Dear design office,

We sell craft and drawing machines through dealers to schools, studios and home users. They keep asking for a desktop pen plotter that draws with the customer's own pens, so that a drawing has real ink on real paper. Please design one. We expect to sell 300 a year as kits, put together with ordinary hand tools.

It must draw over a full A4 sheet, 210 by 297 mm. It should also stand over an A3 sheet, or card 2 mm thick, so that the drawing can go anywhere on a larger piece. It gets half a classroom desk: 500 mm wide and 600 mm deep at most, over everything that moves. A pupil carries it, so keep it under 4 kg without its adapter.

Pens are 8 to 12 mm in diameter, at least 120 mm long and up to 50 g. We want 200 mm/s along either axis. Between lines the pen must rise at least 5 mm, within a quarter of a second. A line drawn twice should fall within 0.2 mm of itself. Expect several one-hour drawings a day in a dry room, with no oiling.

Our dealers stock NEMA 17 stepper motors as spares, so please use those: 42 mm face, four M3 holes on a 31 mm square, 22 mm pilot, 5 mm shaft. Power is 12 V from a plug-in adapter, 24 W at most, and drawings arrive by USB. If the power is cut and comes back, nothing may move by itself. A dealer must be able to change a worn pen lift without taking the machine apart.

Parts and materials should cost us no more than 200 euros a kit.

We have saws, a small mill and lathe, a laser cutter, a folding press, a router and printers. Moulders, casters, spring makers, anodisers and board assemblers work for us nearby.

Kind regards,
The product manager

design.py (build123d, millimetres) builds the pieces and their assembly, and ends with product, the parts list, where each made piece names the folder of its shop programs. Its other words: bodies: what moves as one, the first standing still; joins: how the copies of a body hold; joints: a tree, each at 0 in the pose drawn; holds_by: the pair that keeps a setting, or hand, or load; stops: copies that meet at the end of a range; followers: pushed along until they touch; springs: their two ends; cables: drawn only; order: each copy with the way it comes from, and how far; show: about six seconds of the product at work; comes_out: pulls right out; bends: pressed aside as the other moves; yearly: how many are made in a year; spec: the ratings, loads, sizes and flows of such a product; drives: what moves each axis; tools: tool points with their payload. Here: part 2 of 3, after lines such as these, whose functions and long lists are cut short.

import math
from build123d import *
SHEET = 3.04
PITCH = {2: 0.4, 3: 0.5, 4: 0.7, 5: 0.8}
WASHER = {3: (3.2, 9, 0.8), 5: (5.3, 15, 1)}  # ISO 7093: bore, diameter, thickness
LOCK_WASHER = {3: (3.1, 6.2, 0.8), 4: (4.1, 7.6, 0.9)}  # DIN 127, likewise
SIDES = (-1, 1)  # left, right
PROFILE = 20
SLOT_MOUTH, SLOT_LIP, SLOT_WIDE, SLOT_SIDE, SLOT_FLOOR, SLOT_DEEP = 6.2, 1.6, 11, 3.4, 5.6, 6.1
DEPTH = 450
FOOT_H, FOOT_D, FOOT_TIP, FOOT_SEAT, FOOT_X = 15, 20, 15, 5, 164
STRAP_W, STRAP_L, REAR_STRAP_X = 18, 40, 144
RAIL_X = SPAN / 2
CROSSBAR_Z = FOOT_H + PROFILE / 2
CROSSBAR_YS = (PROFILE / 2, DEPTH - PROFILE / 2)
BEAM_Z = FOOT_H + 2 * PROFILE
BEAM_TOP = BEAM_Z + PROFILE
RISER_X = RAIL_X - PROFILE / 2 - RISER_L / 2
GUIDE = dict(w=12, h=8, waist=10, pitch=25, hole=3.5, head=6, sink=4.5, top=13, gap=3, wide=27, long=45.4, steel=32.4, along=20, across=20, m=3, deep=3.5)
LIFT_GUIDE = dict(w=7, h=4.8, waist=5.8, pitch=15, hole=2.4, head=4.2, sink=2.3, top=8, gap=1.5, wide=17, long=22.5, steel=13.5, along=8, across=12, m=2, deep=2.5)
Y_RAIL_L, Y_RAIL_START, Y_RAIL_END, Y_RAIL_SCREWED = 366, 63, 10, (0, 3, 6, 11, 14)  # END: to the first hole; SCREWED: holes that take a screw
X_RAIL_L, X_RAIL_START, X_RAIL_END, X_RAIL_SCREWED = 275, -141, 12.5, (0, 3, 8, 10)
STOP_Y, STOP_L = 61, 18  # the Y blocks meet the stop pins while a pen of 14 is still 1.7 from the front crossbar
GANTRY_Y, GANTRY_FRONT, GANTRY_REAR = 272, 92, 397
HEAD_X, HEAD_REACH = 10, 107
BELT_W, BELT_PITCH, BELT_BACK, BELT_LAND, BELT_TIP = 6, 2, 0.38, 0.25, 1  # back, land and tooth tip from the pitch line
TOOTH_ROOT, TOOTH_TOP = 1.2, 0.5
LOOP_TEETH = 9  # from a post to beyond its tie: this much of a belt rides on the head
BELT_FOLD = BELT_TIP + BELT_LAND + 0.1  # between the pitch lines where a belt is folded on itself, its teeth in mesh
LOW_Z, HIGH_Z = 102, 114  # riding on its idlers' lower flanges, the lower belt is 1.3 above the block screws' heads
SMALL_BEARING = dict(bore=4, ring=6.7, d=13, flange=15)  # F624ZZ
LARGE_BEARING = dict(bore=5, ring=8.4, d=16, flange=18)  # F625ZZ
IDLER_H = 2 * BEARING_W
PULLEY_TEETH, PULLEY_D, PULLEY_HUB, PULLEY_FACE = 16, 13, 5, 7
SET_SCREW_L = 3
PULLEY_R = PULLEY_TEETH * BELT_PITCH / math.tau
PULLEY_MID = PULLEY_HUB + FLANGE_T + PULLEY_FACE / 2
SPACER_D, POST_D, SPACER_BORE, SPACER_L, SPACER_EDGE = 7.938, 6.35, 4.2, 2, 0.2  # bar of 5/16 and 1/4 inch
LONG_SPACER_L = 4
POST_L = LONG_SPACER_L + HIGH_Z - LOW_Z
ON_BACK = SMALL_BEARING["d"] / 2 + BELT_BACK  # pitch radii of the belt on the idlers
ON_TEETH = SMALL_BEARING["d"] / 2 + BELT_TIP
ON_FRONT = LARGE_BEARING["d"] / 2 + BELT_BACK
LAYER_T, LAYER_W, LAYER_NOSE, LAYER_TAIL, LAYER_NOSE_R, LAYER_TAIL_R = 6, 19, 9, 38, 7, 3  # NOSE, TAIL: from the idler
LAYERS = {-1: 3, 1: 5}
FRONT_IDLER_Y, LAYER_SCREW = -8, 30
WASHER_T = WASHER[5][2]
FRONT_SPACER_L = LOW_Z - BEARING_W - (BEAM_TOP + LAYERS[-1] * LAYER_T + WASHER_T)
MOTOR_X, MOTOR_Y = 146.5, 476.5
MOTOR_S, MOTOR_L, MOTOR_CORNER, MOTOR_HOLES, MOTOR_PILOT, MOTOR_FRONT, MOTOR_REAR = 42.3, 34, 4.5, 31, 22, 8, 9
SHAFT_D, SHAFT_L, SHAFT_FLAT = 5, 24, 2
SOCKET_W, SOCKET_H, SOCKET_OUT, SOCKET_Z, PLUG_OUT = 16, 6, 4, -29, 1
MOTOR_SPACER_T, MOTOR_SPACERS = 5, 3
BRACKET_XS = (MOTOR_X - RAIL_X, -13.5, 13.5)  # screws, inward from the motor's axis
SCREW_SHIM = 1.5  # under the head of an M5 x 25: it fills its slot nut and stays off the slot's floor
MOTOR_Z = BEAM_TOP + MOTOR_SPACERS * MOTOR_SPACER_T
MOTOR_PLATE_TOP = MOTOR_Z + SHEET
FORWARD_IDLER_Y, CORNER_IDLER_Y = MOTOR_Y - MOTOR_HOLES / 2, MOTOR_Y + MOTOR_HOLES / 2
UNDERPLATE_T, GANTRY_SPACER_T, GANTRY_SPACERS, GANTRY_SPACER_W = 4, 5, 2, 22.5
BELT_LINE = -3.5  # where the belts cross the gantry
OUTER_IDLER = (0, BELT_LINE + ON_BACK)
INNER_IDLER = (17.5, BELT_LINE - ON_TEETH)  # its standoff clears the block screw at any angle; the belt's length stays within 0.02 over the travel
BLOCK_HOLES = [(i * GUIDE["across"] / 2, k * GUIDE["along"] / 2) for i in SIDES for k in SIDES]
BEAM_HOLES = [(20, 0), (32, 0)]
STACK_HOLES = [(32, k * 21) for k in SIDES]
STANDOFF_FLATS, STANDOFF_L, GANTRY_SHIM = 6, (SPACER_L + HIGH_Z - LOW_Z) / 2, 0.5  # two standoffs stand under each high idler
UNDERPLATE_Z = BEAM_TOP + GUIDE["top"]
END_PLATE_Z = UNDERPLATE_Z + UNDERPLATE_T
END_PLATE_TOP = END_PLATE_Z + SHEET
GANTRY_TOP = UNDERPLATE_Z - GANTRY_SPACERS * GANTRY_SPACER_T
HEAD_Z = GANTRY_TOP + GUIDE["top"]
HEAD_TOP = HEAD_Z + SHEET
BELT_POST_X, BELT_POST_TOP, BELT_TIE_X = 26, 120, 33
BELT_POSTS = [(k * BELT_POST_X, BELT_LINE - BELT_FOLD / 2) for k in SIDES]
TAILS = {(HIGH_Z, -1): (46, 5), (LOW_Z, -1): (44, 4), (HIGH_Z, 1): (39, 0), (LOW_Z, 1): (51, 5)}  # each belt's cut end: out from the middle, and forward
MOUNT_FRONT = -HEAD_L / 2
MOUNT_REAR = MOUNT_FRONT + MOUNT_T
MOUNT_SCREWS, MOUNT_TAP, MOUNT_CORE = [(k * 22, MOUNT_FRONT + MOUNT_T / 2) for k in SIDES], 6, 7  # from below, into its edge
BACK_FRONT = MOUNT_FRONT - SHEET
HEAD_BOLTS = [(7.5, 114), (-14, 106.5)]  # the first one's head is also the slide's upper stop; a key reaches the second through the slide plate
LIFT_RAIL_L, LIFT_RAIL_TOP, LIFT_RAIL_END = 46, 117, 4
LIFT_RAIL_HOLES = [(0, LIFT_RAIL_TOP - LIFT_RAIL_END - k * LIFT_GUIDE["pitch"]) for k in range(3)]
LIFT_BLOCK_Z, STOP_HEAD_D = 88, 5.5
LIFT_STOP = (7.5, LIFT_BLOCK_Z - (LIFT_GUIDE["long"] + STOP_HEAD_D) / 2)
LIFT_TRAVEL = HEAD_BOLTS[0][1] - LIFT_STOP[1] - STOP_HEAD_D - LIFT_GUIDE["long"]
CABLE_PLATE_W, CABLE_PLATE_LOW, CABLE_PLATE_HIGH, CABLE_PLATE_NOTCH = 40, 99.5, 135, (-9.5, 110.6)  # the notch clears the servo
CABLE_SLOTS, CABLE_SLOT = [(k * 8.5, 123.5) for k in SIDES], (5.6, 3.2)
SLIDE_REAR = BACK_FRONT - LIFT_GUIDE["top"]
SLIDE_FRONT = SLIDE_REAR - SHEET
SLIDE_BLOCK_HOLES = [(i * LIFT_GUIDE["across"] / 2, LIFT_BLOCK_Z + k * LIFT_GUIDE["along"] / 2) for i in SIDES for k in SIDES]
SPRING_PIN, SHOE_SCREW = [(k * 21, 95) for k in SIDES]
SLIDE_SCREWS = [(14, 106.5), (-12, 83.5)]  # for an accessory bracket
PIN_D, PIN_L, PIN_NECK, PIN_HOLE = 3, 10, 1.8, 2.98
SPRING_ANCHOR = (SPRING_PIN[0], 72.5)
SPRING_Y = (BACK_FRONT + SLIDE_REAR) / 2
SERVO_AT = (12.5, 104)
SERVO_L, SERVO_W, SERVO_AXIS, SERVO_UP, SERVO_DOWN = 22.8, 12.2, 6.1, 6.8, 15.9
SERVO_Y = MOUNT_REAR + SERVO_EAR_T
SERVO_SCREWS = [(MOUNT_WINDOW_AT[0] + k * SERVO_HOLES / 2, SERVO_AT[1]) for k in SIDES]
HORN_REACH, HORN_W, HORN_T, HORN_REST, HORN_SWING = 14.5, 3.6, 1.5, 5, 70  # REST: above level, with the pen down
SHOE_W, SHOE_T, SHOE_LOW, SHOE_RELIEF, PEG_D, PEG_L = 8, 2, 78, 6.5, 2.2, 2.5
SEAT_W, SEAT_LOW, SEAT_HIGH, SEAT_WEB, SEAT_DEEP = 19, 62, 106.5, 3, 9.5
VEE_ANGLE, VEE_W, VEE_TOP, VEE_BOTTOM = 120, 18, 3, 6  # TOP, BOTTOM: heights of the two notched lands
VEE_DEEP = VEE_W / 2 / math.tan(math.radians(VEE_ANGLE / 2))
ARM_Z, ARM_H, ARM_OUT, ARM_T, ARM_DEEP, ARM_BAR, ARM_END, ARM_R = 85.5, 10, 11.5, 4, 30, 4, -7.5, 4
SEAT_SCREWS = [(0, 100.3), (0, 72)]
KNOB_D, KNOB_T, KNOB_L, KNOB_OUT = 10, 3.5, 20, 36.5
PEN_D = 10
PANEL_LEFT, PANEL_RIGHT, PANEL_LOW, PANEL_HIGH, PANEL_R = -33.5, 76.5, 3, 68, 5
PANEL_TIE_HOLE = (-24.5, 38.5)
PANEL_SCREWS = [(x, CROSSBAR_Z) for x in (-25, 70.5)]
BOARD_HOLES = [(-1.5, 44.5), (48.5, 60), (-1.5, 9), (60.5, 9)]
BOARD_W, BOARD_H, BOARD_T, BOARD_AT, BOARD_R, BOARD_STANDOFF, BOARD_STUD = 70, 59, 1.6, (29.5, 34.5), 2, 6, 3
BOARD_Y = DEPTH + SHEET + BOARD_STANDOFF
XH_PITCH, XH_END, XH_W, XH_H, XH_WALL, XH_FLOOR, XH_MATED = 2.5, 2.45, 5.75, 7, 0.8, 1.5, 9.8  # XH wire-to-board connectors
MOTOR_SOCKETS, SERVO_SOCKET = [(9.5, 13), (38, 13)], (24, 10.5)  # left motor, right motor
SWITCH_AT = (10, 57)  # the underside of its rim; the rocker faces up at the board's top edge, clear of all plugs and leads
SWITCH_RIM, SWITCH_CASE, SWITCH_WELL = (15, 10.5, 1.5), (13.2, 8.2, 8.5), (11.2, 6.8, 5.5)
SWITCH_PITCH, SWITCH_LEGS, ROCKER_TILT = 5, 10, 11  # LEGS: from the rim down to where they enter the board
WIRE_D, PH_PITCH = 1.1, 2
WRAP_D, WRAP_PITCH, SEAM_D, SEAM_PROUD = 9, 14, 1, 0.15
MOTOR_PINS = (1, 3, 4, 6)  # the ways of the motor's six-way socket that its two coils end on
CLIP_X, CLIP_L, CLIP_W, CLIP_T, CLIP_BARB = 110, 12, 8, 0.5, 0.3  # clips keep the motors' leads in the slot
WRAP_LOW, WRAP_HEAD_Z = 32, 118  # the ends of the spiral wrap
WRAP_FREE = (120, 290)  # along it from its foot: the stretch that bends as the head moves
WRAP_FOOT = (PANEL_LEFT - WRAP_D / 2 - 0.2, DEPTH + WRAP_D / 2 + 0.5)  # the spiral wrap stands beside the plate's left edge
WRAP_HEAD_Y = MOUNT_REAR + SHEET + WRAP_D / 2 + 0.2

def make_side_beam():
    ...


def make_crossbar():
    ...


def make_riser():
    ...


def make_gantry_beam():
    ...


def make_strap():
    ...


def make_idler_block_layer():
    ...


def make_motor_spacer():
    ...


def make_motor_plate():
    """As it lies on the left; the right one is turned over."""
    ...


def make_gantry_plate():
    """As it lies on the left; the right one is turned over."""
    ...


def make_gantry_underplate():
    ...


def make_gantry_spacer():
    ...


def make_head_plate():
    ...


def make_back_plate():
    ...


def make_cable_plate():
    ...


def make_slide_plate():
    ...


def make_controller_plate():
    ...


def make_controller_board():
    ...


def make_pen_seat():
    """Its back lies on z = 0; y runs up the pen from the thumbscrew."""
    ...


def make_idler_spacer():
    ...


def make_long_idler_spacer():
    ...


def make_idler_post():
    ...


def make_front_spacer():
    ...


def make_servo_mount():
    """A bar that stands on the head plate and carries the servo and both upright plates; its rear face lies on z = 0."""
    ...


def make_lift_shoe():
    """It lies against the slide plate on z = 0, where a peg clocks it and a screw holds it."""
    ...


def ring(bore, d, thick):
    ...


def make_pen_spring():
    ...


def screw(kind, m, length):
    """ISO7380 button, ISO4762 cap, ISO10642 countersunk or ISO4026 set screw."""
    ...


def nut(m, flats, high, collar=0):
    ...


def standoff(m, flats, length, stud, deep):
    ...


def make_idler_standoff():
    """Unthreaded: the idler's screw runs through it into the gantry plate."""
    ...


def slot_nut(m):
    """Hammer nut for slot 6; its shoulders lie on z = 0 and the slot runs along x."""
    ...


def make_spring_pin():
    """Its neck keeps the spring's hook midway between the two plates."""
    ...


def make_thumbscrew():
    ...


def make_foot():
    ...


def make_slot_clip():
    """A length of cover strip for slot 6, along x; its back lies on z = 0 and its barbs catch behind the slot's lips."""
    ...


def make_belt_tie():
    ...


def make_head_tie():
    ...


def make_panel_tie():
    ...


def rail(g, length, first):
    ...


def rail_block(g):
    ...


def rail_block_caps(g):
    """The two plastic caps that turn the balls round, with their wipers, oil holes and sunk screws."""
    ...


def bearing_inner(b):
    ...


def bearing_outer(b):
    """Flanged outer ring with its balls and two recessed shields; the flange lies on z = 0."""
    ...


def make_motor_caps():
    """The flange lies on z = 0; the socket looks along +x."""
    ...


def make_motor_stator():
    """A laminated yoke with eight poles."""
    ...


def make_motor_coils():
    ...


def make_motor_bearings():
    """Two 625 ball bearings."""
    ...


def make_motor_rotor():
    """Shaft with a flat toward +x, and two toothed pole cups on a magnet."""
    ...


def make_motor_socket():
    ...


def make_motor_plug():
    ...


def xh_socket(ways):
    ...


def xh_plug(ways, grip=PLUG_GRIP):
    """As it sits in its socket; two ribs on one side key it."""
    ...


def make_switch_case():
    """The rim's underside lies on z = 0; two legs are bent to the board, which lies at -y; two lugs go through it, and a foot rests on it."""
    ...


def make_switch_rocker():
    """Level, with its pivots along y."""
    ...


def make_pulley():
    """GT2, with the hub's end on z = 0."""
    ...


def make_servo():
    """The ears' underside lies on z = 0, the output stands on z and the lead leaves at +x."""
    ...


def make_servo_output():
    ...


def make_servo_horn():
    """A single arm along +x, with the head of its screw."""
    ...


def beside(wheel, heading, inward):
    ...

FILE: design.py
def belt_legs(way):
    """Runs and wraps in turn, each as (length, place); place(part of the leg, distance toward the teeth) is a point."""
    headings = [math.atan2(b[1] - a[1], b[0] - a[0]) - math.asin((b[2] - a[2]) / math.dist(a[:2], b[:2])) for a, b in zip(way, way[1:])]
    legs = []
    for a, b, heading, onward in zip(way, way[1:], headings, headings[1:] + [None]):
        run = lambda t, h, a=a, b=b, u=heading: tuple(p + (q - p) * t for p, q in zip(beside(a, u, h), beside(b, u, h)))
        legs.append((math.dist(run(0, 0), run(1, 0)), run))
        if onward is not None:
            turn = (onward - heading) % math.copysign(math.tau, b[2])
            legs.append((turn * b[2], lambda t, h, b=b, u=heading, turn=turn: beside(b, u + turn * t, h)))
    return legs


def belt(way, meshed, folded, loops):
    """One uncut belt along its way: its two end loops, or all between them. meshed is the number of the leg that wraps the motor's pulley, folded those that wrap the two posts."""
    legs = belt_legs(way)
    starts = [sum(length for length, _ in legs[:k]) for k in range(len(legs) + 1)]

    def point(s, h):
        k = max(n for n in range(len(legs)) if starts[n] <= s)
        return legs[k][1]((s - starts[k]) / legs[k][0], h)

    onto_pulley = legs[meshed][1](0, 0)[1] - MOTOR_Y
    first = (starts[meshed] - PULLEY_R * math.asin(onto_pulley / PULLEY_R) - TOOTH_ROOT) % BELT_PITCH + TOOTH_ROOT  # a tooth falls into the groove that looks along x
    tooth = [(-TOOTH_ROOT / 2, BELT_LAND), (-TOOTH_TOP / 2, BELT_TIP), (TOOTH_TOP / 2, BELT_TIP), (TOOTH_ROOT / 2, BELT_LAND)]
    near, far = [starts[k] + legs[k][0] / 2 for k in folded]

    def row(one, start, end):
        """Teeth in step with this one."""
        return [one + k * BELT_PITCH for k in range(math.ceil((start - one) / BELT_PITCH), math.floor((end - one) / BELT_PITCH) + 1)]

    working, room = row(first, near, far), 0.75 * BELT_PITCH  # behind each post the teeth fall into the gaps of those before it
    places = [*row(2 * near - first + BELT_PITCH / 2, TOOTH_ROOT, working[0] - room), *working, *row(2 * far - first + BELT_PITCH / 2, working[-1] + room, starts[-1] - TOOTH_ROOT)]
    leaves, returns = working[LOOP_TEETH - 1] + BELT_PITCH / 2, working[-LOOP_TEETH] - BELT_PITCH / 2
    with BuildPart() as part:
        for start, end in [(0, leaves), (returns, starts[-1])] if loops else [(leaves, returns)]:
            teeth = [point(place + s, h) for place in places if start < place < end for s, h in tooth]
            face = [point(start, -BELT_BACK), point(start, BELT_LAND), *teeth, point(end, BELT_LAND), point(end, -BELT_BACK)]
            with BuildLine() as back:
                for k, (length, place) in enumerate(legs):
                    a, b = max(0, (start - starts[k]) / length), min(1, (end - starts[k]) / length)
                    if a < b and k % 2:
                        ThreePointArc(place(a, -BELT_BACK), place((a + b) / 2, -BELT_BACK), place(b, -BELT_BACK))
                    elif a < b:
                        Line(place(a, -BELT_BACK), place(b, -BELT_BACK))
            extrude(Face(Wire([*back.edges(), *Wire.make_polygon(face, close=False).edges()])), amount=BELT_W, dir=(0, 0, 1))
    return part.part


def belt_hook(level, side):
    """One end of a belt: it comes to the head, goes round its post and back through the tie, which keeps its teeth in mesh."""
    flip = 1 if level == HIGH_Z else -1
    hand, middle, y = side * flip, HEAD_X * flip, GANTRY_Y + BELT_LINE
    out, forward = TAILS[level, side]
    fold, bend = y - BELT_FOLD, 2
    hook = [(middle + hand * (BELT_TIE_X - 2), y + bend, -bend), (middle + hand * BELT_POST_X, y - BELT_FOLD / 2, 2 + BELT_TIP), (middle + hand * (BELT_TIE_X - 2), fold - bend, -bend)]
    if forward:
        hook.append((middle + hand * (BELT_TIE_X + 2), fold - bend, -bend))
    return hook + [(middle + hand * out, fold - forward, 0)]


def make_belt(level, loops=False):
    """The upper belt as it lies; the lower one takes the same way turned over."""
    motor_side = -1 if level == HIGH_Z else 1
    pulley = (-MOTOR_X, MOTOR_Y, PULLEY_R)
    start, end = belt_hook(level, motor_side), belt_hook(level, -motor_side)
    way = [*start[::-1], (-RAIL_X, GANTRY_Y + OUTER_IDLER[1], -ON_BACK), (-RAIL_X, FORWARD_IDLER_Y, -ON_BACK), pulley,
           (-RAIL_X, CORNER_IDLER_Y, -ON_BACK), (RAIL_X, CORNER_IDLER_Y, -ON_BACK), (RAIL_X, FRONT_IDLER_Y, -ON_FRONT),
           (RAIL_X - INNER_IDLER[0], GANTRY_Y + INNER_IDLER[1], ON_TEETH), *end]
    meshed, *folded = [2 * way.index(wheel) - 1 for wheel in (pulley, start[1], end[1])]
    return belt(way, meshed, folded, loops)


def belt_level(level):
    return Pos(0, 0, level - BELT_W / 2) if level == HIGH_Z else Pos(0, 0, level + BELT_W / 2) * Rot(0, 180, 0)


def make_belt_loops():
    """The ends of both belts, in their places round the head's posts."""
    with BuildPart() as loops:
        add([belt_level(level) * make_belt(level, loops=True) for level in (HIGH_Z, LOW_Z)])
    return loops.part


# ================================================================ Places

TO_FRONT, TO_REAR, OVER, ALONG_Y = Rot(90, 0, 0), Rot(-90, 0, 0), Rot(180, 0, 0), Rot(0, 0, 90)
ACROSS = Rot(0, 0, 90) * TO_FRONT  # a profile that runs along x
HEAD = Pos(HEAD_X, GANTRY_Y, 0)


def handed(side, x, y, z, thick):
    """A flat piece as drawn on the left, turned over on the right."""
    return Pos(-x, y, z) if side < 0 else Pos(x, y, z + thick) * Rot(0, 180, 0)


def on_end(side, hole, z):
    return Pos(side * (RAIL_X - hole[0]), GANTRY_Y + hole[1], z)


def on_head(hole, y, facing=TO_FRONT):
    return HEAD * Pos(hole[0], y, hole[1]) * facing


def lifted(places, by):
    return [place * Pos(0, 0, by) for place in places]


def pair(places):
    """Two flanged bearings back to back on each place."""
    return [place * turn for place in places for turn in (Pos(), Pos(0, 0, IDLER_H) * OVER)]


# Points on the profiles' faces where a screw meets a slot nut
foot_seats = [Pos(s * FOOT_X, y, FOOT_H) * OVER for y in CROSSBAR_YS for s in SIDES]
front_seats = [Pos(s * RAIL_X, 0, CROSSBAR_Z) * TO_FRONT for s in SIDES]
rear_seats = [Pos(s * REAR_STRAP_X, DEPTH - PROFILE, z) * TO_FRONT for z in (CROSSBAR_Z, CROSSBAR_Z + PROFILE) for s in SIDES]
panel_seats = [Pos(x, DEPTH, z) * TO_REAR for x, z in PANEL_SCREWS]
bracket_seats = [Pos(s * (MOTOR_X - x), CROSSBAR_YS[1], BEAM_TOP) * (Pos() if k else ALONG_Y) for k, x in enumerate(BRACKET_XS) for s in SIDES]
block_seats = [Pos(s * RAIL_X, FRONT_IDLER_Y + LAYER_SCREW, BEAM_TOP) * ALONG_Y for s in SIDES]
stop_seats = [Pos(s * RAIL_X, STOP_Y, BEAM_TOP) * ALONG_Y for s in SIDES]
y_rail_seats = [Pos(s * RAIL_X, Y_RAIL_START + Y_RAIL_END + k * GUIDE["pitch"], BEAM_TOP) * ALONG_Y for s in SIDES for k in Y_RAIL_SCREWED]
x_rail_seats = [Pos(X_RAIL_START + X_RAIL_END + k * GUIDE["pitch"], GANTRY_Y, GANTRY_TOP) for k in X_RAIL_SCREWED]
gantry_seats = [on_end(s, hole, GANTRY_TOP) for s in SIDES for hole in BEAM_HOLES]

rail_blocks = [*[Pos(s * RAIL_X, GANTRY_Y, BEAM_TOP) * ALONG_Y for s in SIDES], HEAD * Pos(0, 0, GANTRY_TOP)]
motors = [Pos(s * MOTOR_X, MOTOR_Y, MOTOR_Z) * Rot(0, 0, 90 + s * 90) for s in SIDES]
pulleys = [motors[0] * Pos(0, 0, HIGH_Z - PULLEY_MID - MOTOR_Z), motors[1] * Pos(0, 0, LOW_Z + PULLEY_MID - MOTOR_Z) * OVER]
hub_holes = [Pos(0, 0, PULLEY_HUB / 2) * turn for turn in (Rot(0, 90, 0), TO_FRONT)]  # one set screw bears on the shaft's flat, one on its round
pulley_screws = [place * hole * Pos(0, 0, seat + SET_SCREW_L) for place in pulleys for hole, seat in zip(hub_holes, (SHAFT_FLAT, SHAFT_D / 2))]
rear_posts = [Pos(s * RAIL_X, y, MOTOR_PLATE_TOP) for y in (CORNER_IDLER_Y, FORWARD_IDLER_Y) for s in SIDES]  # both corners, forward left, forward right
low_rear_posts, high_rear_posts = [*rear_posts[:2], rear_posts[3]], rear_posts[:3]
low_gantry_posts = [on_end(-1, INNER_IDLER, END_PLATE_TOP), on_end(1, OUTER_IDLER, END_PLATE_TOP)]
high_gantry_posts = [on_end(-1, OUTER_IDLER, END_PLATE_TOP), on_end(1, INNER_IDLER, END_PLATE_TOP)]
rear_idlers = lifted(low_rear_posts, LONG_SPACER_L) + lifted(high_rear_posts, POST_L)
gantry_idlers = lifted(low_gantry_posts, SPACER_L) + lifted(high_gantry_posts, 2 * STANDOFF_L)
gantry_idler_heads = lifted(gantry_idlers, IDLER_H + GANTRY_SHIM + LOCK_WASHER[4][2])
front_posts = [Pos(s * RAIL_X, FRONT_IDLER_Y, BEAM_TOP + LAYERS[s] * LAYER_T) for s in SIDES]
front_idlers = lifted(front_posts, WASHER_T + FRONT_SPACER_L)
front_heels = [Pos(s * RAIL_X, FRONT_IDLER_Y, BEAM_TOP) * OVER for s in SIDES]
block_tops = [place * Pos(0, LAYER_SCREW, 0) for place in front_posts]
beam_screws = [on_end(s, hole, END_PLATE_TOP) for s in SIDES for hole in BEAM_HOLES]
stack_screws = [on_end(s, hole, END_PLATE_TOP) for s in SIDES for hole in STACK_HOLES]
stack_heels = [on_end(s, hole, GANTRY_TOP) * OVER for s in SIDES for hole in STACK_HOLES]
shimmed_screws = [*lifted(bracket_seats, MOTOR_PLATE_TOP - BEAM_TOP), block_tops[0] * Pos(0, 0, WASHER_T)]  # six on the brackets, one on the low block
board_posts = [Pos(x, DEPTH + SHEET, z) * TO_REAR for x, z in BOARD_HOLES]
*motor_outlets, servo_outlet = [Pos(x, BOARD_Y + BOARD_T, z) * TO_REAR for x, z in (*MOTOR_SOCKETS, SERVO_SOCKET)]
switch_place = Pos(SWITCH_AT[0], BOARD_Y + BOARD_T + SWITCH_RIM[1] / 2, SWITCH_AT[1])
rocker_place = switch_place * Pos(0, 0, SWITCH_RIM[2] / 2) * Rot(0, ROCKER_TILT, 0)  # switched on
servo_place = on_head(SERVO_AT, SERVO_Y)
lift_block = on_head((0, LIFT_BLOCK_Z), BACK_FRONT) * ALONG_Y


# ================================================================ Assembly

if __name__ == "__main__":
    side_beam, crossbar, riser, strap, foot = make_side_beam(), make_crossbar(), make_riser(), make_strap(), make_foot()
    layer, motor_spacer, motor_plate = make_idler_block_layer(), make_motor_spacer(), make_motor_plate()
    gantry_plate, underplate, gantry_spacer = make_gantry_plate(), make_gantry_underplate(), make_gantry_spacer()
    y_rail, block, block_caps = rail(GUIDE, Y_RAIL_L, Y_RAIL_END), rail_block(GUIDE), rail_block_caps(GUIDE)
    caps, stator, coils, bearings, rotor = make_motor_caps(), make_motor_stator(), make_motor_coils(), make_motor_bearings(), make_motor_rotor()
    socket, plug, pulley = make_motor_socket(), make_motor_plug(), make_pulley()
    driver_socket, driver_plug = xh_socket(4), xh_plug(4)
    small_inner, small_outer = bearing_inner(SMALL_BEARING), bearing_outer(SMALL_BEARING)
    large_inner, large_outer = bearing_inner(LARGE_BEARING), bearing_outer(LARGE_BEARING)
    spacer, long_spacer, front_spacer, spring_pin, belt_tie = make_idler_spacer(), make_long_idler_spacer(), make_front_spacer(), make_spring_pin(), make_belt_tie()
    idler_standoff, board_standoff = make_idler_standoff(), standoff(3, 5.5, BOARD_STANDOFF, BOARD_STUD, 5)
    button = {(m, length): screw("ISO7380", m, length) for m, lengths in {3: (4, 5, 6, 8, 10, 22, 25), 4: (10, 18, 25, 30, 35), 5: (8, 12, 25, 35, 40, 50)}.items() for length in lengths}
    cap = {size: screw("ISO4762", *size) for size in [(2, 5), (2, 8), (3, 4), (3, 8), (3, 14)]}
    slide_screw = screw("ISO10642", 2, 5)
    stop_pin, set_screw = screw("ISO4026", 3, STOP_L), screw("ISO4026", 3, SET_SCREW_L)
    hammer = {m: slot_nut(m) for m in (3, 4, 5)}
    thin_nut, lock_nut = nut(4, 7, 2.2), {3: nut(3, 5.5, 2.4, 1.6), 4: nut(4, 7, 3.2, 1.8), 5: nut(5, 8, 3.6, 1.4)}
    washer, screw_shim, gantry_shim = {m: ring(*size) for m, size in WASHER.items()}, ring(5.05, 10, SCREW_SHIM), ring(4.05, 8, GANTRY_SHIM)
    lock_washer = {m: ring(*size) for m, size in LOCK_WASHER.items()}
    slot_clip = make_slot_clip()

    assembly = Compound(children=[
        # Belts
        belt_level(HIGH_Z) * make_belt(HIGH_Z),  # Upper belt-1
        belt_level(LOW_Z) * make_belt(LOW_Z),  # Lower belt-1
        Pos() * make_belt_loops(),  # Belt loops-1
        *[HEAD * Pos(s * BELT_TIE_X, BELT_LINE - BELT_FOLD / 2, level) * ACROSS * belt_tie for level in (HIGH_Z, LOW_Z) for s in SIDES],  # Belt tie
        # Frame
        *[Pos(0, y, CROSSBAR_Z) * ACROSS * crossbar for y in CROSSBAR_YS],  # Crossbar
        *[Pos(s * RAIL_X, DEPTH / 2, BEAM_Z) * TO_FRONT * side_beam for s in SIDES],  # Side beam
        *[Pos(s * RISER_X, CROSSBAR_YS[1], BEAM_Z) * ACROSS * riser for s in SIDES],  # Riser
        *[place * OVER * foot for place in foot_seats],  # Foot
        *[place * button[4, 10] for place in lifted(foot_seats, FOOT_SEAT)],  # Foot screw
        *[place * hammer[4] for place in lifted(foot_seats, -SLOT_LIP)],  # Foot nut
        *[place * Pos(0, PROFILE / 2, 0) * strap for place in front_seats + rear_seats[:2]],  # Strap
        *[place * button[5, 8] for place in lifted(front_seats + rear_seats + panel_seats, SHEET)],  # Frame screw
        *[place * hammer[5] for place in lifted(front_seats + rear_seats + panel_seats, -SLOT_LIP)],  # Frame nut
        *[place * Pos(0, PROFILE, SHEET) * button[5, 12] for place in front_seats],  # Core screw
        # Rails
        *[Pos(s * RAIL_X, Y_RAIL_START, BEAM_TOP) * ALONG_Y * y_rail for s in SIDES],  # Y rail
        Pos(X_RAIL_START, GANTRY_Y, GANTRY_TOP) * rail(GUIDE, X_RAIL_L, X_RAIL_END),  # X rail-1
        *[place * block for place in rail_blocks],  # Rail block
        *[place * block_caps for place in rail_blocks],  # Rail block caps
        *[place * cap[3, 8] for place in lifted(y_rail_seats + x_rail_seats, GUIDE["h"] - GUIDE["sink"])],  # Rail screw
        *[place * hammer[3] for place in lifted(y_rail_seats + x_rail_seats, -SLOT_LIP)],  # Rail nut
        *[place * stop_pin for place in lifted(stop_seats, STOP_L - SLOT_DEEP)],  # Stop pin
        *[place * hammer[3] for place in lifted(stop_seats, -SLOT_LIP)],  # Stop nut
        # Motor brackets
        *[handed(s, MOTOR_X, CROSSBAR_YS[1], BEAM_TOP + k * MOTOR_SPACER_T, MOTOR_SPACER_T) * motor_spacer for k in range(MOTOR_SPACERS) for s in SIDES],  # Motor spacer
        *[handed(s, MOTOR_X, MOTOR_Y, MOTOR_Z, SHEET) * motor_plate for s in SIDES],  # Motor plate
        *[place * screw_shim for place in shimmed_screws],  # Screw shim
        *[place * button[5, 25] for place in lifted(shimmed_screws[:-1], SCREW_SHIM)],  # Bracket screw
        *[place * hammer[5] for place in lifted(bracket_seats, -SLOT_LIP)],  # Bracket nut
        *[place * caps for place in motors],  # Motor caps
        *[place * stator for place in motors],  # Motor stator
        *[place * coils for place in motors],  # Motor coils
        *[place * bearings for place in motors],  # Motor bearings
        *[place * rotor for place in motors],  # Motor rotor
        *[place * socket for place in motors],  # Motor socket
        *[place * plug for place in motors],  # Motor plug
        *[place * Pos(i * MOTOR_HOLES / 2, k * MOTOR_HOLES / 2, SHEET) * button[3, 6] for place in motors for i in SIDES for k in SIDES],  # Motor screw
        *[place * pulley for place in pulleys],  # Pulley
        *[place * set_screw for place in pulley_screws],  # Pulley screw
        # Idlers
        *[place * small_inner for place in pair(rear_idlers + gantry_idlers)],  # Idler bearing inner
        *[place * small_outer for place in pair(rear_idlers + gantry_idlers)],  # Idler bearing outer
        *[place * long_spacer for place in low_rear_posts],  # Long idler spacer
        *[place * spacer for place in lifted(rear_idlers[:2], IDLER_H) + low_gantry_posts],  # Idler spacer
        rear_posts[2] * make_idler_post(),  # Idler post-1
        *[place * button[4, 35] for place in lifted(high_rear_posts, POST_L + IDLER_H)],  # Long idler screw
        rear_idlers[2] * Pos(0, 0, IDLER_H) * button[4, 25],  # Short idler screw-1
        *[place * OVER * lock_nut[4] for place in lifted(rear_posts, -SHEET)],  # Idler nut
        *[Pos(s * RAIL_X, FRONT_IDLER_Y, BEAM_TOP + k * LAYER_T) * layer for s in SIDES for k in range(LAYERS[s])],  # Idler block layer
        *[place * washer[5] for place in block_tops + front_heels + front_posts],  # Block washer
        shimmed_screws[-1] * Pos(0, 0, SCREW_SHIM) * button[5, 25],  # Low block screw-1
        block_tops[1] * Pos(0, 0, WASHER_T) * button[5, 35],  # High block screw-1
        *[place * hammer[5] for place in lifted(block_seats, -SLOT_LIP)],  # Block nut
        front_heels[0] * Pos(0, 0, WASHER_T) * button[5, 40],  # Low axle-1
        front_heels[1] * Pos(0, 0, WASHER_T) * button[5, 50],  # High axle-1
        *[place * front_spacer for place in lifted(front_posts, WASHER_T)],  # Front spacer
        *[place * large_inner for place in pair(front_idlers)],  # Front bearing inner
        *[place * large_outer for place in pair(front_idlers)],  # Front bearing outer
        *[place * lock_nut[5] for place in lifted(front_idlers, IDLER_H)],  # Axle nut
        # Gantry
        Pos(0, GANTRY_Y, GANTRY_TOP - PROFILE / 2) * ACROSS * make_gantry_beam(),  # Gantry beam-1
        *[handed(s, RAIL_X, GANTRY_Y, GANTRY_TOP + k * GANTRY_SPACER_T, GANTRY_SPACER_T) * gantry_spacer for k in range(GANTRY_SPACERS) for s in SIDES],  # Gantry spacer
        *[handed(s, RAIL_X, GANTRY_Y, UNDERPLATE_Z, UNDERPLATE_T) * underplate for s in SIDES],  # Gantry underplate
        *[handed(s, RAIL_X, GANTRY_Y, END_PLATE_Z, SHEET) * gantry_plate for s in SIDES],  # Gantry plate
        *[place * lock_washer[3] for place in beam_screws],  # Beam washer
        *[place * button[3, 22] for place in lifted(beam_screws, LOCK_WASHER[3][2])],  # Gantry screw
        *[place * hammer[3] for place in lifted(gantry_seats, -SLOT_LIP)],  # Gantry nut
        *[place * button[3, 25] for place in stack_screws],  # Stack screw
        *[place * washer[3] for place in stack_heels],  # Stack washer
        *[place * lock_nut[3] for place in lifted(stack_heels, WASHER[3][2])],  # Stack nut
        *[on_end(s, hole, END_PLATE_TOP) * button[3, 10] for s in SIDES for hole in BLOCK_HOLES],  # Block screw
        *[place * Pos(0, 0, k * STANDOFF_L) * Rot(0, 0, 30 * (1 - k)) * idler_standoff for place in high_gantry_posts for k in range(2)],  # Idler standoff
        *[place * gantry_shim for place in lifted(gantry_idlers, IDLER_H)],  # Gantry shim
        *[place * lock_washer[4] for place in lifted(gantry_idlers, IDLER_H + GANTRY_SHIM)],  # Spring washer
        *[place * button[4, 18] for place in gantry_idler_heads[:2]],  # Low idler screw
        *[place * button[4, 30] for place in gantry_idler_heads[2:]],  # High idler screw
        # Head
        HEAD * Pos(0, 0, HEAD_Z) * make_head_plate(),  # Head plate-1
        *[HEAD * Pos(*hole, HEAD_TOP) * button[3, 6] for hole in BLOCK_HOLES],  # Head screw
        *[HEAD * Pos(*hole, BELT_POST_TOP) * button[4, 30] for hole in BELT_POSTS],  # Belt post
        *[HEAD * Pos(*hole, HEAD_TOP) * thin_nut for hole in BELT_POSTS],  # Post nut
        on_head((0, HEAD_TOP), MOUNT_REAR) * make_servo_mount(),  # Servo mount-1
        *[HEAD * Pos(*hole, HEAD_Z) * OVER * button[3, 8] for hole in MOUNT_SCREWS],  # Mount screw
        servo_place * make_servo(),  # Servo-1
        servo_place * Rot(0, 0, HORN_REST) * make_servo_output(),  # Servo output-1
        servo_place * Rot(0, 0, HORN_REST) * make_servo_horn(),  # Servo horn-1
        *[on_head(hole, SERVO_Y, TO_REAR) * cap[2, 8] for hole in SERVO_SCREWS],  # Servo screw
        on_head((0, 0), MOUNT_FRONT) * make_back_plate(),  # Back plate-1
        on_head((0, 0), MOUNT_REAR + SHEET) * make_cable_plate(),  # Cable plate-1
        *[on_head(hole, BACK_FRONT) * cap[3, 14] for hole in HEAD_BOLTS],  # Head bolt

        on_head((0, LIFT_RAIL_TOP), BACK_FRONT) * Rot(0, 0, -90) * rail(LIFT_GUIDE, LIFT_RAIL_L, LIFT_RAIL_END),  # Lift rail-1
        *[on_head(hole, BACK_FRONT - LIFT_GUIDE["h"] + LIFT_GUIDE["sink"]) * cap[2, 5] for hole in LIFT_RAIL_HOLES],  # Lift rail screw
        on_head(LIFT_STOP, BACK_FRONT) * cap[3, 4],  # Lift stop-1
        on_head(SPRING_ANCHOR, MOUNT_FRONT) * spring_pin,  # Spring pin-1
        HEAD * Pos(SPRING_ANCHOR[0], SPRING_Y, SPRING_ANCHOR[1] + PIN_D / 2) * make_pen_spring(),  # Pen spring-1
        # Pen slide
        lift_block * rail_block(LIFT_GUIDE),  # Lift block-1
        lift_block * rail_block_caps(LIFT_GUIDE),  # Lift block caps-1
        on_head((0, 0), SLIDE_REAR) * make_slide_plate(),  # Slide plate-1
        *[on_head(hole, SLIDE_FRONT) * slide_screw for hole in SLIDE_BLOCK_HOLES],  # Slide screw
        on_head(SPRING_PIN, SLIDE_FRONT, TO_REAR) * spring_pin,  # Spring pin-2
        on_head((0, 0), SLIDE_REAR) * make_lift_shoe(),  # Lift shoe-1
        on_head(SHOE_SCREW, SLIDE_REAR + SHOE_T, TO_REAR) * button[3, 5],  # Shoe screw-1
        *[on_head(hole, SLIDE_REAR, TO_REAR) * button[3, 4] for hole in SLIDE_SCREWS],  # Accessory screw
        on_head((0, ARM_Z), SLIDE_FRONT) * make_pen_seat(),  # Pen seat-1
        *[on_head(hole, SLIDE_FRONT - SEAT_WEB) * button[3, 6] for hole in SEAT_SCREWS],  # Seat screw
        on_head((0, ARM_Z), SLIDE_FRONT - KNOB_OUT) * make_thumbscrew(),  # Thumbscrew-1
        # Controller
        Pos(0, DEPTH + SHEET, 0) * TO_FRONT * make_controller_plate(),  # Controller plate-1
        *[place * board_standoff for place in board_posts],  # Board standoff
        Pos(BOARD_AT[0], BOARD_Y, BOARD_AT[1]) * Rot(0, 0, 180) * TO_FRONT * make_controller_board(),  # Controller board-1
        *[place * button[3, 6] for place in lifted(board_posts, BOARD_STANDOFF + BOARD_T)],  # Board screw
        *[place * driver_socket for place in motor_outlets],  # Driver socket
        *[place * driver_plug for place in motor_outlets],  # Driver plug
        servo_outlet * xh_socket(3),  # Servo socket-1
        servo_outlet * xh_plug(3),  # Servo plug-1
        switch_place * make_switch_case(),  # Switch case-1
        rocker_place * make_switch_rocker(),  # Switch rocker-1
        *[Pos(s * CLIP_X, DEPTH, CROSSBAR_Z) * TO_REAR * slot_clip for s in SIDES],  # Slot clip
        Pos(0, DEPTH, PANEL_TIE_HOLE[1]) * make_panel_tie(),  # Panel tie-1
        HEAD * Pos(0, MOUNT_REAR, CABLE_SLOTS[0][1]) * make_head_tie(),  # Head tie-1
    ])


# ================================================================ Product

def copies(name, *numbers):
    """copies("Pin", 3) are Pin-1 to Pin-3; copies("Pin", 2, 3) are Pin-2 and Pin-3."""
    first, last = numbers if len(numbers) > 1 else (1, *numbers)
    return [f"{name}-{k}" for k in range(first, last + 1)]


def made(name, material, finish):
    return {name: {"folder": name.lower().replace(" ", "_"), "material": material, "finish": finish}}


def standard(size, *names):
    return {name: {"bought": size, "finish": "stainless steel"} for name in names}


def unit(bought, material, finish, grams, **more):
    return {"bought": bought, "material": material, "finish": finish, "grams": grams, **more}


def thread(m, start, end, male=False):
    return {"male": male, "d": m, "pitch": PITCH[m], "from": list(start), "to": list(end)}


def slot_nuts(m, *names):
    return {name: unit(f"hammer nut for profile 20, slot 6, M{m}, steel", "mild steel", "zinc steel", 1, threads=[thread(m, (0, 0, 1.3), (0, 0, -3.1))]) for name in names}


def block_threads(g):
    return [thread(g["m"], (i * g["along"] / 2, k * g["across"] / 2, g["top"]), (i * g["along"] / 2, k * g["across"] / 2, g["top"] - g["deep"])) for i in SIDES for k in SIDES]


def standoff_threads(m, length, stud, deep):
    return [thread(m, (0, 0, 0), (0, 0, -stud), True), thread(m, (0, 0, length), (0, 0, length - deep))]


def put(names, way=None, travel=40, **more):
    step = {"put": [names] if isinstance(names, str) else names, **more}
    return {**step, "from": way, "travel": travel} if way else step


def bearing(kind, k):
    return [f"{kind} bearing inner-{k}", f"{kind} bearing outer-{k}"]


def idler(n, kind="Idler"):
    """The two bearings of an idler, the upper one first."""
    return [bearing(kind, 2 * n - k) for k in (0, 1)]


def idler_stack_steps(screw, *parts):
    """These parts are threaded on their screw, which then goes into its plate with them."""
    return [{"group": f"stack on {screw}", "steps": [put(screw), *[put(part, BELOW) for part in parts]]}, put(f"@stack on {screw}", ABOVE)]


def gantry_idler_steps(k, screw, *spacers):
    return idler_stack_steps(screw, f"Spring washer-{k}", f"Gantry shim-{k}", *idler(len(rear_idlers) + k), *spacers)


def idler_block_steps(name, k, layers, *shims):
    """A front idler block is stacked on its axle, then screwed to the side beam."""
    parts = [f"Block washer-{k + 2}", *layers, f"Block washer-{k + 4}", f"Front spacer-{k}", *idler(k, "Front")[::-1], f"Axle nut-{k}"]
    return [{"group": f"{name} block", "steps": [put(f"{name} axle-1"), *[put(part, ABOVE, 55) for part in parts]]},
            *[put(part, ABOVE) for part in (f"@{name} block", f"Block washer-{k}", *shims, f"{name} block screw-1")]]


def block_aside(by):
    return {name: [0, 0, by] for name in ("Lift block-1", "Lift block caps-1")}


def spot(place):
    return list(place.position)


def head_spot(x, y, z):
    return [HEAD_X + x, GANTRY_Y + y, z]


def plug_end(outlet, way):
    """Where a wire leaves a plug on the board; way counts pitches from the plug's middle."""
    return spot(outlet * Pos(way * XH_PITCH, 0, XH_MATED))


def motor_wire(side, k, colour):
    """From the motor's plug back under the motor, along the crossbar's rear slot and round to the board."""
    x, y, z = spot(motors[side > 0] * Pos(MOTOR_S / 2 + SOCKET_OUT + PLUG_OUT, 0, SOCKET_Z))
    way = k - 1.5
    y, level, end = y + (MOTOR_PINS[k] - 3.5) * PH_PITCH, CROSSBAR_Z + way * WIRE_D, plug_end(motor_outlets[side > 0], side * way)
    inward, slot, leaves = [-side, 0, 0], DEPTH - SLOT_SIDE + WIRE_D / 2, (PANEL_LEFT - 35, PANEL_RIGHT + 22)[side > 0]
    turn = 6 - way * WIRE_D
    points = [([x, y, z], inward), ([x - side * 3.8, y, z - 3.8], BELOW), ([x + side * 8, y - 1, z - 12], [side, -0.2, -0.8]),
              ([x + side * 14, DEPTH + 8, level], [0, -1, -0.2]), ([x - side * 2, slot, level], inward), ([leaves, slot, level], inward),
              ([leaves - side * 35, end[1] + turn, level - 6], inward), ([end[0] + side * turn, end[1] + turn, end[2]], inward), (end, FRONT)]
    return {"d": WIRE_D, "finish": f"{colour} plastic", "through": [["frame", *point] for point in points]}


def on_wrap(s, out=0, angle=0):
    """A cable's point s along the spiral wrap: on its middle, or on the left-handed helix that winds round it at the radius out."""
    place, along = WRAP_WAY @ (s / WRAP_WAY.length), WRAP_WAY % (s / WRAP_WAY.length)
    radial = along.cross(Vector(RIGHT)).normalized().rotate(Axis((0, 0, 0), along), angle)
    return ["frame" if s <= WRAP_FREE[0] else "head", list(place + radial * out), list(along - along.cross(radial) * (math.tau * out / WRAP_PITCH))]


def wrap_run(start, end, count):
    return [on_wrap(start + (end - start) * k / count) for k in range(count + 1)]


def wrap_seam(start, end):
    quarters = range(int(4 * (end - start) / WRAP_PITCH) + 1)
    return {"d": SEAM_D, "finish": "#050505 rubber", "through": [on_wrap(start + k * WRAP_PITCH / 4, (WRAP_D - SEAM_D) / 2 + SEAM_PROUD, -90 * k) for k in quarters]}


def servo_wire(way, colour):
    """From the board through the spiral wrap, then in a loop to the servo's right end."""
    start, step = plug_end(servo_outlet, way), way * WIRE_D
    x, y, z = spot(servo_place * Pos(SERVO_AXIS, step, 4.5 - SERVO_DOWN))
    rear = [(start, REAR), ([SERVO_SOCKET[0] - 10, start[1] + 10, start[2] + 5 + step], [-1, 0, 0.4]), ([PANEL_LEFT / 2, start[1] + 4, WRAP_LOW - 8 + step], LEFT)]
    loop = [(head_spot(10, WRAP_HEAD_Y + 1, WRAP_HEAD_Z - 5 + step), RIGHT), (head_spot(32.5 + step, WRAP_HEAD_Y - 1, z + 2), BELOW), ([x + 7, y - 1, z - 2], LEFT), ([x, y, z], LEFT)]
    return {"d": WIRE_D, "finish": f"{colour} plastic",
            "through": [*[["frame", *point] for point in rear], *[[body, [p[0] + step, *p[1:]], heading] for body, p, heading in ARCH], *[["head", *point] for point in loop]]}


def pen_to(x, y, seconds):
    """A straight move of the head, with the turns of both motors that make it, and of the idlers that their belts run on."""
    turns = {}
    for name, feed, (rear, front, outer, inner) in zip("AB", (y - x, -x - y), BELT_IDLERS):
        turns[f"motor {name}"] = feed / PULLEY_R
        turns |= {f"idler {n}": -feed / ON_BACK for n in rear} | {f"idler {front}": -feed / ON_FRONT, f"idler {outer}": x / ON_BACK, f"idler {inner}": -x / ON_TEETH}
    return {"move": {"x": x, "y": y, **{joint: math.degrees(turn) for joint, turn in turns.items()}}, "seconds": seconds}


ABOVE, BELOW, LEFT, RIGHT, FRONT, REAR = [0, 0, 1], [0, 0, -1], [-1, 0, 0], [1, 0, 0], [0, -1, 0], [0, 1, 0]
EXTRUDED, PLATE, BAR, ANODISED, BLACK = "aluminium 6063-T6", "aluminium 5052-H32", "aluminium 6061-T6", "black anodised", "black plastic"
RAIL_12 = "profile rail and carriage miniature 12, long, rail cut to length, 3.72 kN"
RAIL_7 = "profile rail and carriage miniature 7, standard, 46 long, 0.98 kN"
STEPPER = "NEMA stepper motor 17, 42 x 34, D shaft 5, 0.26 N m, 1.3 A"
PULLEY = "GT2 drive pulley, 16 teeth, for a 6 mm belt, bore 5, 14 long, hub tapped M3 twice"
SERVO = "hobby servo micro 9 g, plastic gears, 0.15 N m, 5 V 0.7 A"
BELT = "timing belt round-tooth 2 mm, 6 wide, open, 1850 long"
F624, F625 = "flanged ball bearing F624ZZ, 4 x 13 x 5", "flanged ball bearing F625ZZ, 5 x 16 x 5"
BELTS = ["Upper belt-1", "Lower belt-1"]
SWITCH = "rocker switch 15 x 10.5 with right-angle board pins and two support lugs, 1-pole, 3 A"
SWITCH_PARTS = ["Switch case-1", "Switch rocker-1"]
BOARD_SOCKETS, BOARD_PLUGS = [[*copies(f"Driver {part}", 2), f"Servo {part}-1"] for part in ("socket", "plug")]
MOTOR_PARTS = ["Motor caps", "Motor stator", "Motor coils", "Motor bearings", "Motor rotor", "Motor socket"]
IDLERS = [("Idler", k + 1, "frame", place) for k, place in enumerate(rear_idlers)] + [("Idler", k + 7, "gantry", place) for k, place in enumerate(gantry_idlers)] \
    + [("Front", k + 1, "frame", place) for k, place in enumerate(front_idlers)]
BELT_IDLERS = [((4, 5, 6), 12, 9, 10), ((1, 2, 3), 11, 8, 7)]  # of each belt: at the rear, at the front, and the outer and inner one on the gantry
IDLER_RINGS = {n: copies(f"{kind} bearing outer", 2 * k - 1, 2 * k) for n, (kind, k, _, _) in enumerate(IDLERS, 1)}
WRAP_OVER_HEAD = [(-33, 62, 216), (-35, -9, 231), (-27, -30, 212), (-7, -22, 154), (-2, WRAP_HEAD_Y, CABLE_PLATE_HIGH), (0, WRAP_HEAD_Y, CABLE_SLOTS[0][1]), (0, WRAP_HEAD_Y, WRAP_HEAD_Z)]
WRAP_WAY = Spline((*WRAP_FOOT, WRAP_LOW), (*WRAP_FOOT, WRAP_LOW + 13), (-31, 475, 136), *[tuple(head_spot(*point)) for point in WRAP_OVER_HEAD], tangents=[tuple(ABOVE), tuple(BELOW)])
WRAP_LEGS = [(0, WRAP_FREE[0]), (WRAP_FREE[1], WRAP_WAY.length)]
ARCH = wrap_run(*WRAP_LEGS[0], 4) + wrap_run(*WRAP_LEGS[1], 10)
CLAMP_TURN = (KNOB_OUT - ARM_DEEP) / PITCH[3] * 360  # until the knob meets the arm; it clamps pens of 6 to 14
PEN_AXIS = head_spot(0, SLIDE_FRONT - SEAT_DEEP + VEE_DEEP - PEN_D / 2 / math.sin(math.radians(VEE_ANGLE / 2)), SEAT_LOW)  # where the user's pen leaves the seat

product = {
    "name": "CoreXY pen plotter",
    "yearly": 300,
    "pieces": {
        **made("Crossbar", EXTRUDED, ANODISED), **made("Side beam", EXTRUDED, ANODISED), **made("Riser", EXTRUDED, ANODISED), **made("Gantry beam", EXTRUDED, ANODISED),
        **made("Strap", PLATE, ANODISED), **made("Motor plate", PLATE, ANODISED), **made("Gantry plate", PLATE, ANODISED), **made("Head plate", PLATE, ANODISED),
        **made("Back plate", PLATE, ANODISED), **made("Cable plate", PLATE, ANODISED), **made("Slide plate", PLATE, ANODISED), **made("Controller plate", PLATE, ANODISED),
        **made("Motor spacer", "acrylic", BLACK), **made("Idler block layer", "acrylic", BLACK), **made("Gantry spacer", "acrylic", BLACK), **made("Gantry underplate", "acrylic", BLACK),
        **made("Idler spacer", BAR, "aluminium"), **made("Long idler spacer", BAR, "aluminium"), **made("Idler post", BAR, "aluminium"), **made("Front spacer", BAR, "aluminium"),
        **made("Pen seat", BAR, ANODISED), **made("Servo mount", BAR, ANODISED),
        **made("Lift shoe", "PA12", BLACK), **made("Pen spring", "stainless steel 304", "stainless steel"), **made("Controller board", "FR4", "green plastic"),
        "Y rail": unit(RAIL_12, "bearing steel", "ground steel", 238),
        "X rail": unit(RAIL_12, "bearing steel", "ground steel", 179),
        "Rail block": unit(RAIL_12, "bearing steel", "ground steel", 51, threads=block_threads(GUIDE)),
        "Rail block caps": unit(RAIL_12, "pom", BLACK, 3.5),
        "Lift rail": unit(RAIL_7, "bearing steel", "ground steel", 10),
        "Lift block": unit(RAIL_7, "bearing steel", "ground steel", 9, threads=block_threads(LIFT_GUIDE)),
        "Lift block caps": unit(RAIL_7, "pom", BLACK, 1),
        "Motor caps": unit(STEPPER, "die-cast aluminium", "black paint", 53,
                           threads=[thread(3, (i * MOTOR_HOLES / 2, k * MOTOR_HOLES / 2, 0), (i * MOTOR_HOLES / 2, k * MOTOR_HOLES / 2, -4.5)) for i in SIDES for k in SIDES]),
        "Motor stator": unit(STEPPER, "laminated steel", "black paint", 105),
        "Motor coils": unit(STEPPER, "copper", "copper", 18),
        "Motor bearings": unit(STEPPER, "bearing steel", "ground steel", 10),
        "Motor rotor": unit(STEPPER, "steel", "ground steel", 46),
        "Motor socket": unit(STEPPER, "pa66", "white plastic", 0.5),
        "Motor plug": unit("keyed plug PH 2.0, 6 way, 2 A", "pa66", "white plastic", 0.4),
        "Driver socket": unit("board socket XH 2.5, 4 way, upright, 3 A", "pa66", "white plastic", 0.4), "Driver plug": unit("keyed plug XH 2.5, 4 way, 3 A", "pa66", "white plastic", 0.4),
        "Servo socket": unit("board socket XH 2.5, 3 way, upright, 3 A", "pa66", "white plastic", 0.3), "Servo plug": unit("keyed plug XH 2.5, 3 way, 3 A", "pa66", "white plastic", 0.3),
        "Switch case": unit(SWITCH, "pa66", BLACK, 1.2), "Switch rocker": unit(SWITCH, "pa66", "red plastic", 0.3),
        "Pulley": unit(PULLEY, "aluminium 6061", "aluminium", 3, threads=[thread(3, *[spot(hole * Pos(0, 0, d / 2)) for d in (PULLEY_D, SHAFT_D)]) for hole in hub_holes]),
        "Servo": unit(SERVO, "pa6, glass-filled", "#1c3f9e plastic", 8.3),
        "Servo output": unit(SERVO, "pom", "white plastic", 0.2),
        "Servo horn": unit(SERVO, "pom", "white plastic", 0.3),
        "Idler bearing inner": unit(F624, "bearing steel", "ground steel", 0.8), "Idler bearing outer": unit(F624, "bearing steel", "ground steel", 2.7),
        "Front bearing inner": unit(F625, "bearing steel", "ground steel", 1.3), "Front bearing outer": unit(F625, "bearing steel", "ground steel", 4.1),
        **{name: unit(BELT, "rubber", "#a8503a rubber", grams, flexible=True) for name, grams in (("Upper belt", 13.4), ("Lower belt", 13.4), ("Belt loops", 1.2))},
        **{name: unit("cable tie 2.5 x 100, nylon, 80 N", "pa66", BLACK, 0.2, flexible=True) for name in ("Belt tie", "Panel tie", "Head tie")},
        "Slot clip": unit("slot cover clip for profile 20, slot 6, 12 long, PP", "pp", BLACK, 0.1, flexible=True),
        "Foot": unit("rubber foot 20 x 15, screw hole M4, 9 kg", "rubber", "black rubber", 4),
        "Thumbscrew": unit("knurled thumb screw M3 x 20, low, head 10 x 3.5", "steel", "black steel", 3, threads=[thread(3, (0, 0, 0), (0, 0, -KNOB_L), True)]),
        "Idler standoff": unit("hexagon spacer 4.2 x 7, unthreaded, 6 across flats, brass", "brass", "brass", 1),
        "Board standoff": unit("male-female hexagon standoff M3 x 6 + 3, 5.5 across flats, brass", "brass", "brass", 1.2, threads=standoff_threads(3, BOARD_STANDOFF, BOARD_STUD, 5)),
        "Gantry shim": unit("shim ring 4 x 8 x 0.5, steel, DIN 988", "steel", "zinc steel", 0.15),
        "Block washer": unit("large washer ISO7093 M5, 15 x 1, blackened steel", "mild steel", "blackened steel", 1.2),
        "Stack washer": unit("large or penny washer ISO7093 M3, 9 x 0.8, zinc steel", "mild steel", "zinc steel", 0.35),
        "Screw shim": unit("shim ring 5 x 10 x 1.5, steel", "steel", "zinc steel", 0.7),
        "Stop pin": {"bought": "ISO4026 M3x18", "finish": "zinc steel"},  # hardened, class 45H
        "Axle nut": unit("low lock nut M5 with nylon insert, 5 high, steel", "steel", "zinc steel", 1.2, threads=[thread(5, (0, 0, 5), (0, 0, 0))]),
        "Spring pin": unit("spring anchor pin with a neck, 3 x 10, stainless steel", "stainless steel", "stainless steel", 0.5),
        "Spring washer": unit("spring washer DIN 127 M4", "spring steel", "zinc steel", 0.2), "Beam washer": unit("spring washer DIN 127 M3", "spring steel", "zinc steel", 0.1),
        **slot_nuts(3, "Rail nut", "Stop nut", "Gantry nut"), **slot_nuts(4, "Foot nut"), **slot_nuts(5, "Frame nut", "Bracket nut", "Block nut"),
        **standard("ISO7380 M3x4", "Accessory screw"), **standard("ISO7380 M3x5", "Shoe screw"), **standard("ISO7380 M3x6", "Motor screw", "Head screw", "Seat screw", "Board screw"),
        **standard("ISO7380 M3x8", "Mount screw"), **standard("ISO7380 M3x10", "Block screw"), **standard("ISO7380 M3x22", "Gantry screw"), **standard("ISO7380 M3x25", "Stack screw"),
        **standard("ISO7380 M4x10", "Foot screw"), **standard("ISO7380 M4x18", "Low idler screw"), **standard("ISO7380 M4x25", "Short idler screw"),
        **standard("ISO7380 M4x30", "Belt post", "High idler screw"), **standard("ISO7380 M4x35", "Long idler screw"),
        **standard("ISO7380 M5x8", "Frame screw"), **standard("ISO7380 M5x12", "Core screw"), **standard("ISO7380 M5x25", "Bracket screw", "Low block screw"),
        **standard("ISO7380 M5x35", "High block screw"), **standard("ISO7380 M5x40", "Low axle"), **standard("ISO7380 M5x50", "High axle"),
        **standard("ISO4762 M2x5", "Lift rail screw"), **standard("ISO4762 M2x8", "Servo screw"), **standard("ISO4762 M3x4", "Lift stop"),
        **standard("ISO4762 M3x8", "Rail screw"), **standard("ISO4762 M3x14", "Head bolt"), **standard("ISO10642 M2x5", "Slide screw"),
        **standard("ISO4026 M3x3", "Pulley screw"),  # pulley, motor, mount and lift screws take medium thread locker; none goes near the acrylic
        **standard("ISO10511 M3", "Stack nut"), **standard("ISO10511 M4", "Idler nut"), **standard("ISO4035 M4", "Post nut"),
    },
    "bodies": {
        "frame": [],
        "gantry": ["Gantry beam-1", "X rail-1", *copies("Rail block", 2), *copies("Rail block caps", 2), *copies("Rail screw", 11, 14), *copies("Rail nut", 11, 14),
                   *copies("Gantry spacer", 4), *copies("Gantry underplate", 2), *copies("Gantry plate", 2), *copies("Block screw", 8),
                   *[name for part in ("Gantry screw", "Beam washer", "Gantry nut", "Stack screw", "Stack washer", "Stack nut", "Idler standoff", "Gantry shim", "Spring washer") for name in copies(part, 4)],
                   *copies("Idler spacer", 3, 4), *copies("Low idler screw", 2), *copies("High idler screw", 2), *copies("Idler bearing inner", 13, 20)],
        "head": ["Rail block-3", "Rail block caps-3", "Head plate-1", "Servo mount-1", "Servo-1", "Back plate-1", "Cable plate-1", "Lift rail-1", "Lift stop-1", "Spring pin-1",
                 "Pen spring-1", "Head tie-1", *copies("Head screw", 4), *copies("Belt post", 2), *copies("Post nut", 2), *copies("Mount screw", 2), *copies("Servo screw", 2),
                 *copies("Head bolt", 2), *copies("Lift rail screw", 3), "Belt loops-1", *copies("Belt tie", 4)],
        "horn": ["Servo output-1", "Servo horn-1"],
        "pen slide": ["Lift block-1", "Lift block caps-1", "Slide plate-1", "Pen seat-1", "Spring pin-2", "Lift shoe-1", "Shoe screw-1",
                      *copies("Slide screw", 4), *copies("Accessory screw", 2), *copies("Seat screw", 2)],
        "thumbscrew": ["Thumbscrew-1"],
        "rocker": ["Switch rocker-1"],
        **{f"rotor {name}": [f"Motor rotor-{k}", f"Pulley-{k}", *copies("Pulley screw", 2 * k - 1, 2 * k)] for k, name in ((1, "A"), (2, "B"))},
        **{f"idler {n}": rings for n, rings in IDLER_RINGS.items()},
    },
    "joins": [["Spring pin-1", "Back plate-1", "press"], ["Spring pin-2", "Slide plate-1", "press"],
              *[[plug, plug.replace("plug", "socket"), "press"] for plug in copies("Motor plug", 2) + BOARD_PLUGS],
              *[[part, "Controller board-1", "solder"] for part in (*BOARD_SOCKETS, "Switch case-1")],
              *[[clip, "Crossbar-2", "snap"] for clip in copies("Slot clip", 2)],
              ["Panel tie-1", "Controller plate-1", "tie"], ["Head tie-1", "Cable plate-1", "tie"],
              *[["Belt loops-1", post, "tie"] for post in copies("Belt post", 2)], *[[tie, "Belt loops-1", "tie"] for tie in copies("Belt tie", 4)]],
    "joints": [
        {"name": "y", "type": "slide", "on": "frame", "moves": "gantry", "at": [0, GANTRY_Y, UNDERPLATE_Z], "axis": REAR, "range": [GANTRY_FRONT - GANTRY_Y, GANTRY_REAR - GANTRY_Y]},
        {"name": "x", "type": "slide", "on": "gantry", "moves": "head", "at": head_spot(0, 0, HEAD_Z), "axis": RIGHT, "range": [-HEAD_REACH - HEAD_X, HEAD_REACH - HEAD_X]},
        {"name": "servo", "type": "hinge", "on": "head", "moves": "horn", "at": spot(servo_place), "axis": FRONT, "range": [0, HORN_SWING]},
        {"name": "pen lift", "type": "slide", "on": "head", "moves": "pen slide", "at": head_spot(0, SLIDE_REAR, LIFT_BLOCK_Z), "axis": ABOVE, "range": [0, LIFT_TRAVEL]},
        {"name": "pen clamp", "type": "screw", "on": "pen slide", "moves": "thumbscrew", "at": head_spot(0, SLIDE_FRONT - ARM_DEEP, ARM_Z), "axis": REAR, "pitch": PITCH[3],
         "range": [CLAMP_TURN - KNOB_L / PITCH[3] * 360, CLAMP_TURN], "comes_out": True},
        {"name": "supply switch", "type": "hinge", "on": "frame", "moves": "rocker", "at": spot(rocker_place), "axis": FRONT, "range": [0, 2 * ROCKER_TILT], "holds_by": SWITCH_PARTS},
        *[{"name": f"motor {name}", "type": "hinge", "on": "frame", "moves": f"rotor {name}", "at": spot(place), "axis": ABOVE} for name, place in zip("AB", motors)],
        *[{"name": f"idler {n}", "type": "hinge", "on": body, "moves": f"idler {n}", "at": spot(place), "axis": ABOVE} for n, (_, _, body, place) in enumerate(IDLERS, 1)],
    ],
    "stops": [{"joint": "pen lift", "at": 0, "between": ["Lift block caps-1", "Lift stop-1"]}, {"joint": "pen lift", "at": LIFT_TRAVEL, "between": ["Lift block caps-1", "Head bolt-1"]},
              {"joint": "pen clamp", "at": CLAMP_TURN, "between": ["Thumbscrew-1", "Pen seat-1"]}],
    "followers": [{"joint": "pen lift", "between": ["Lift shoe-1", "Servo horn-1"], "toward": -1}],
    "springs": [{"copy": "Pen spring-1", "from": ["head", head_spot(SPRING_ANCHOR[0], SPRING_Y, SPRING_ANCHOR[1] + PIN_D / 2)], "to": ["pen slide", head_spot(SPRING_PIN[0], SPRING_Y, SPRING_PIN[1] - PIN_D / 2)]}],
    "bends": [[name, part] for name, (_, _, *moving) in zip(BELTS, BELT_IDLERS) for n in moving for part in IDLER_RINGS[n]],
    # CoreXY, 32 mm of belt a turn: motor A turns 11.25 (y - x) degrees and motor B -11.25 (x + y). Each motor goes with both axes, and with neither in a fixed ratio.
    "drives": [{"joint": "x", "by": ["Motor stator-1", "Motor rotor-1"], "with": "y", "rated": 25, "peak": 50, "speed": 200},
               {"joint": "y", "by": ["Motor stator-2", "Motor rotor-2"], "with": "x", "rated": 25, "peak": 50, "speed": 200},
               {"joint": "servo", "by": ["Servo-1", "Servo output-1"], "rated": 0.05, "peak": 0.15, "speed": 500}],
    "tools": [{"on": "Pen seat-1", "at": PEN_AXIS, "payload_kg": 0.05}],
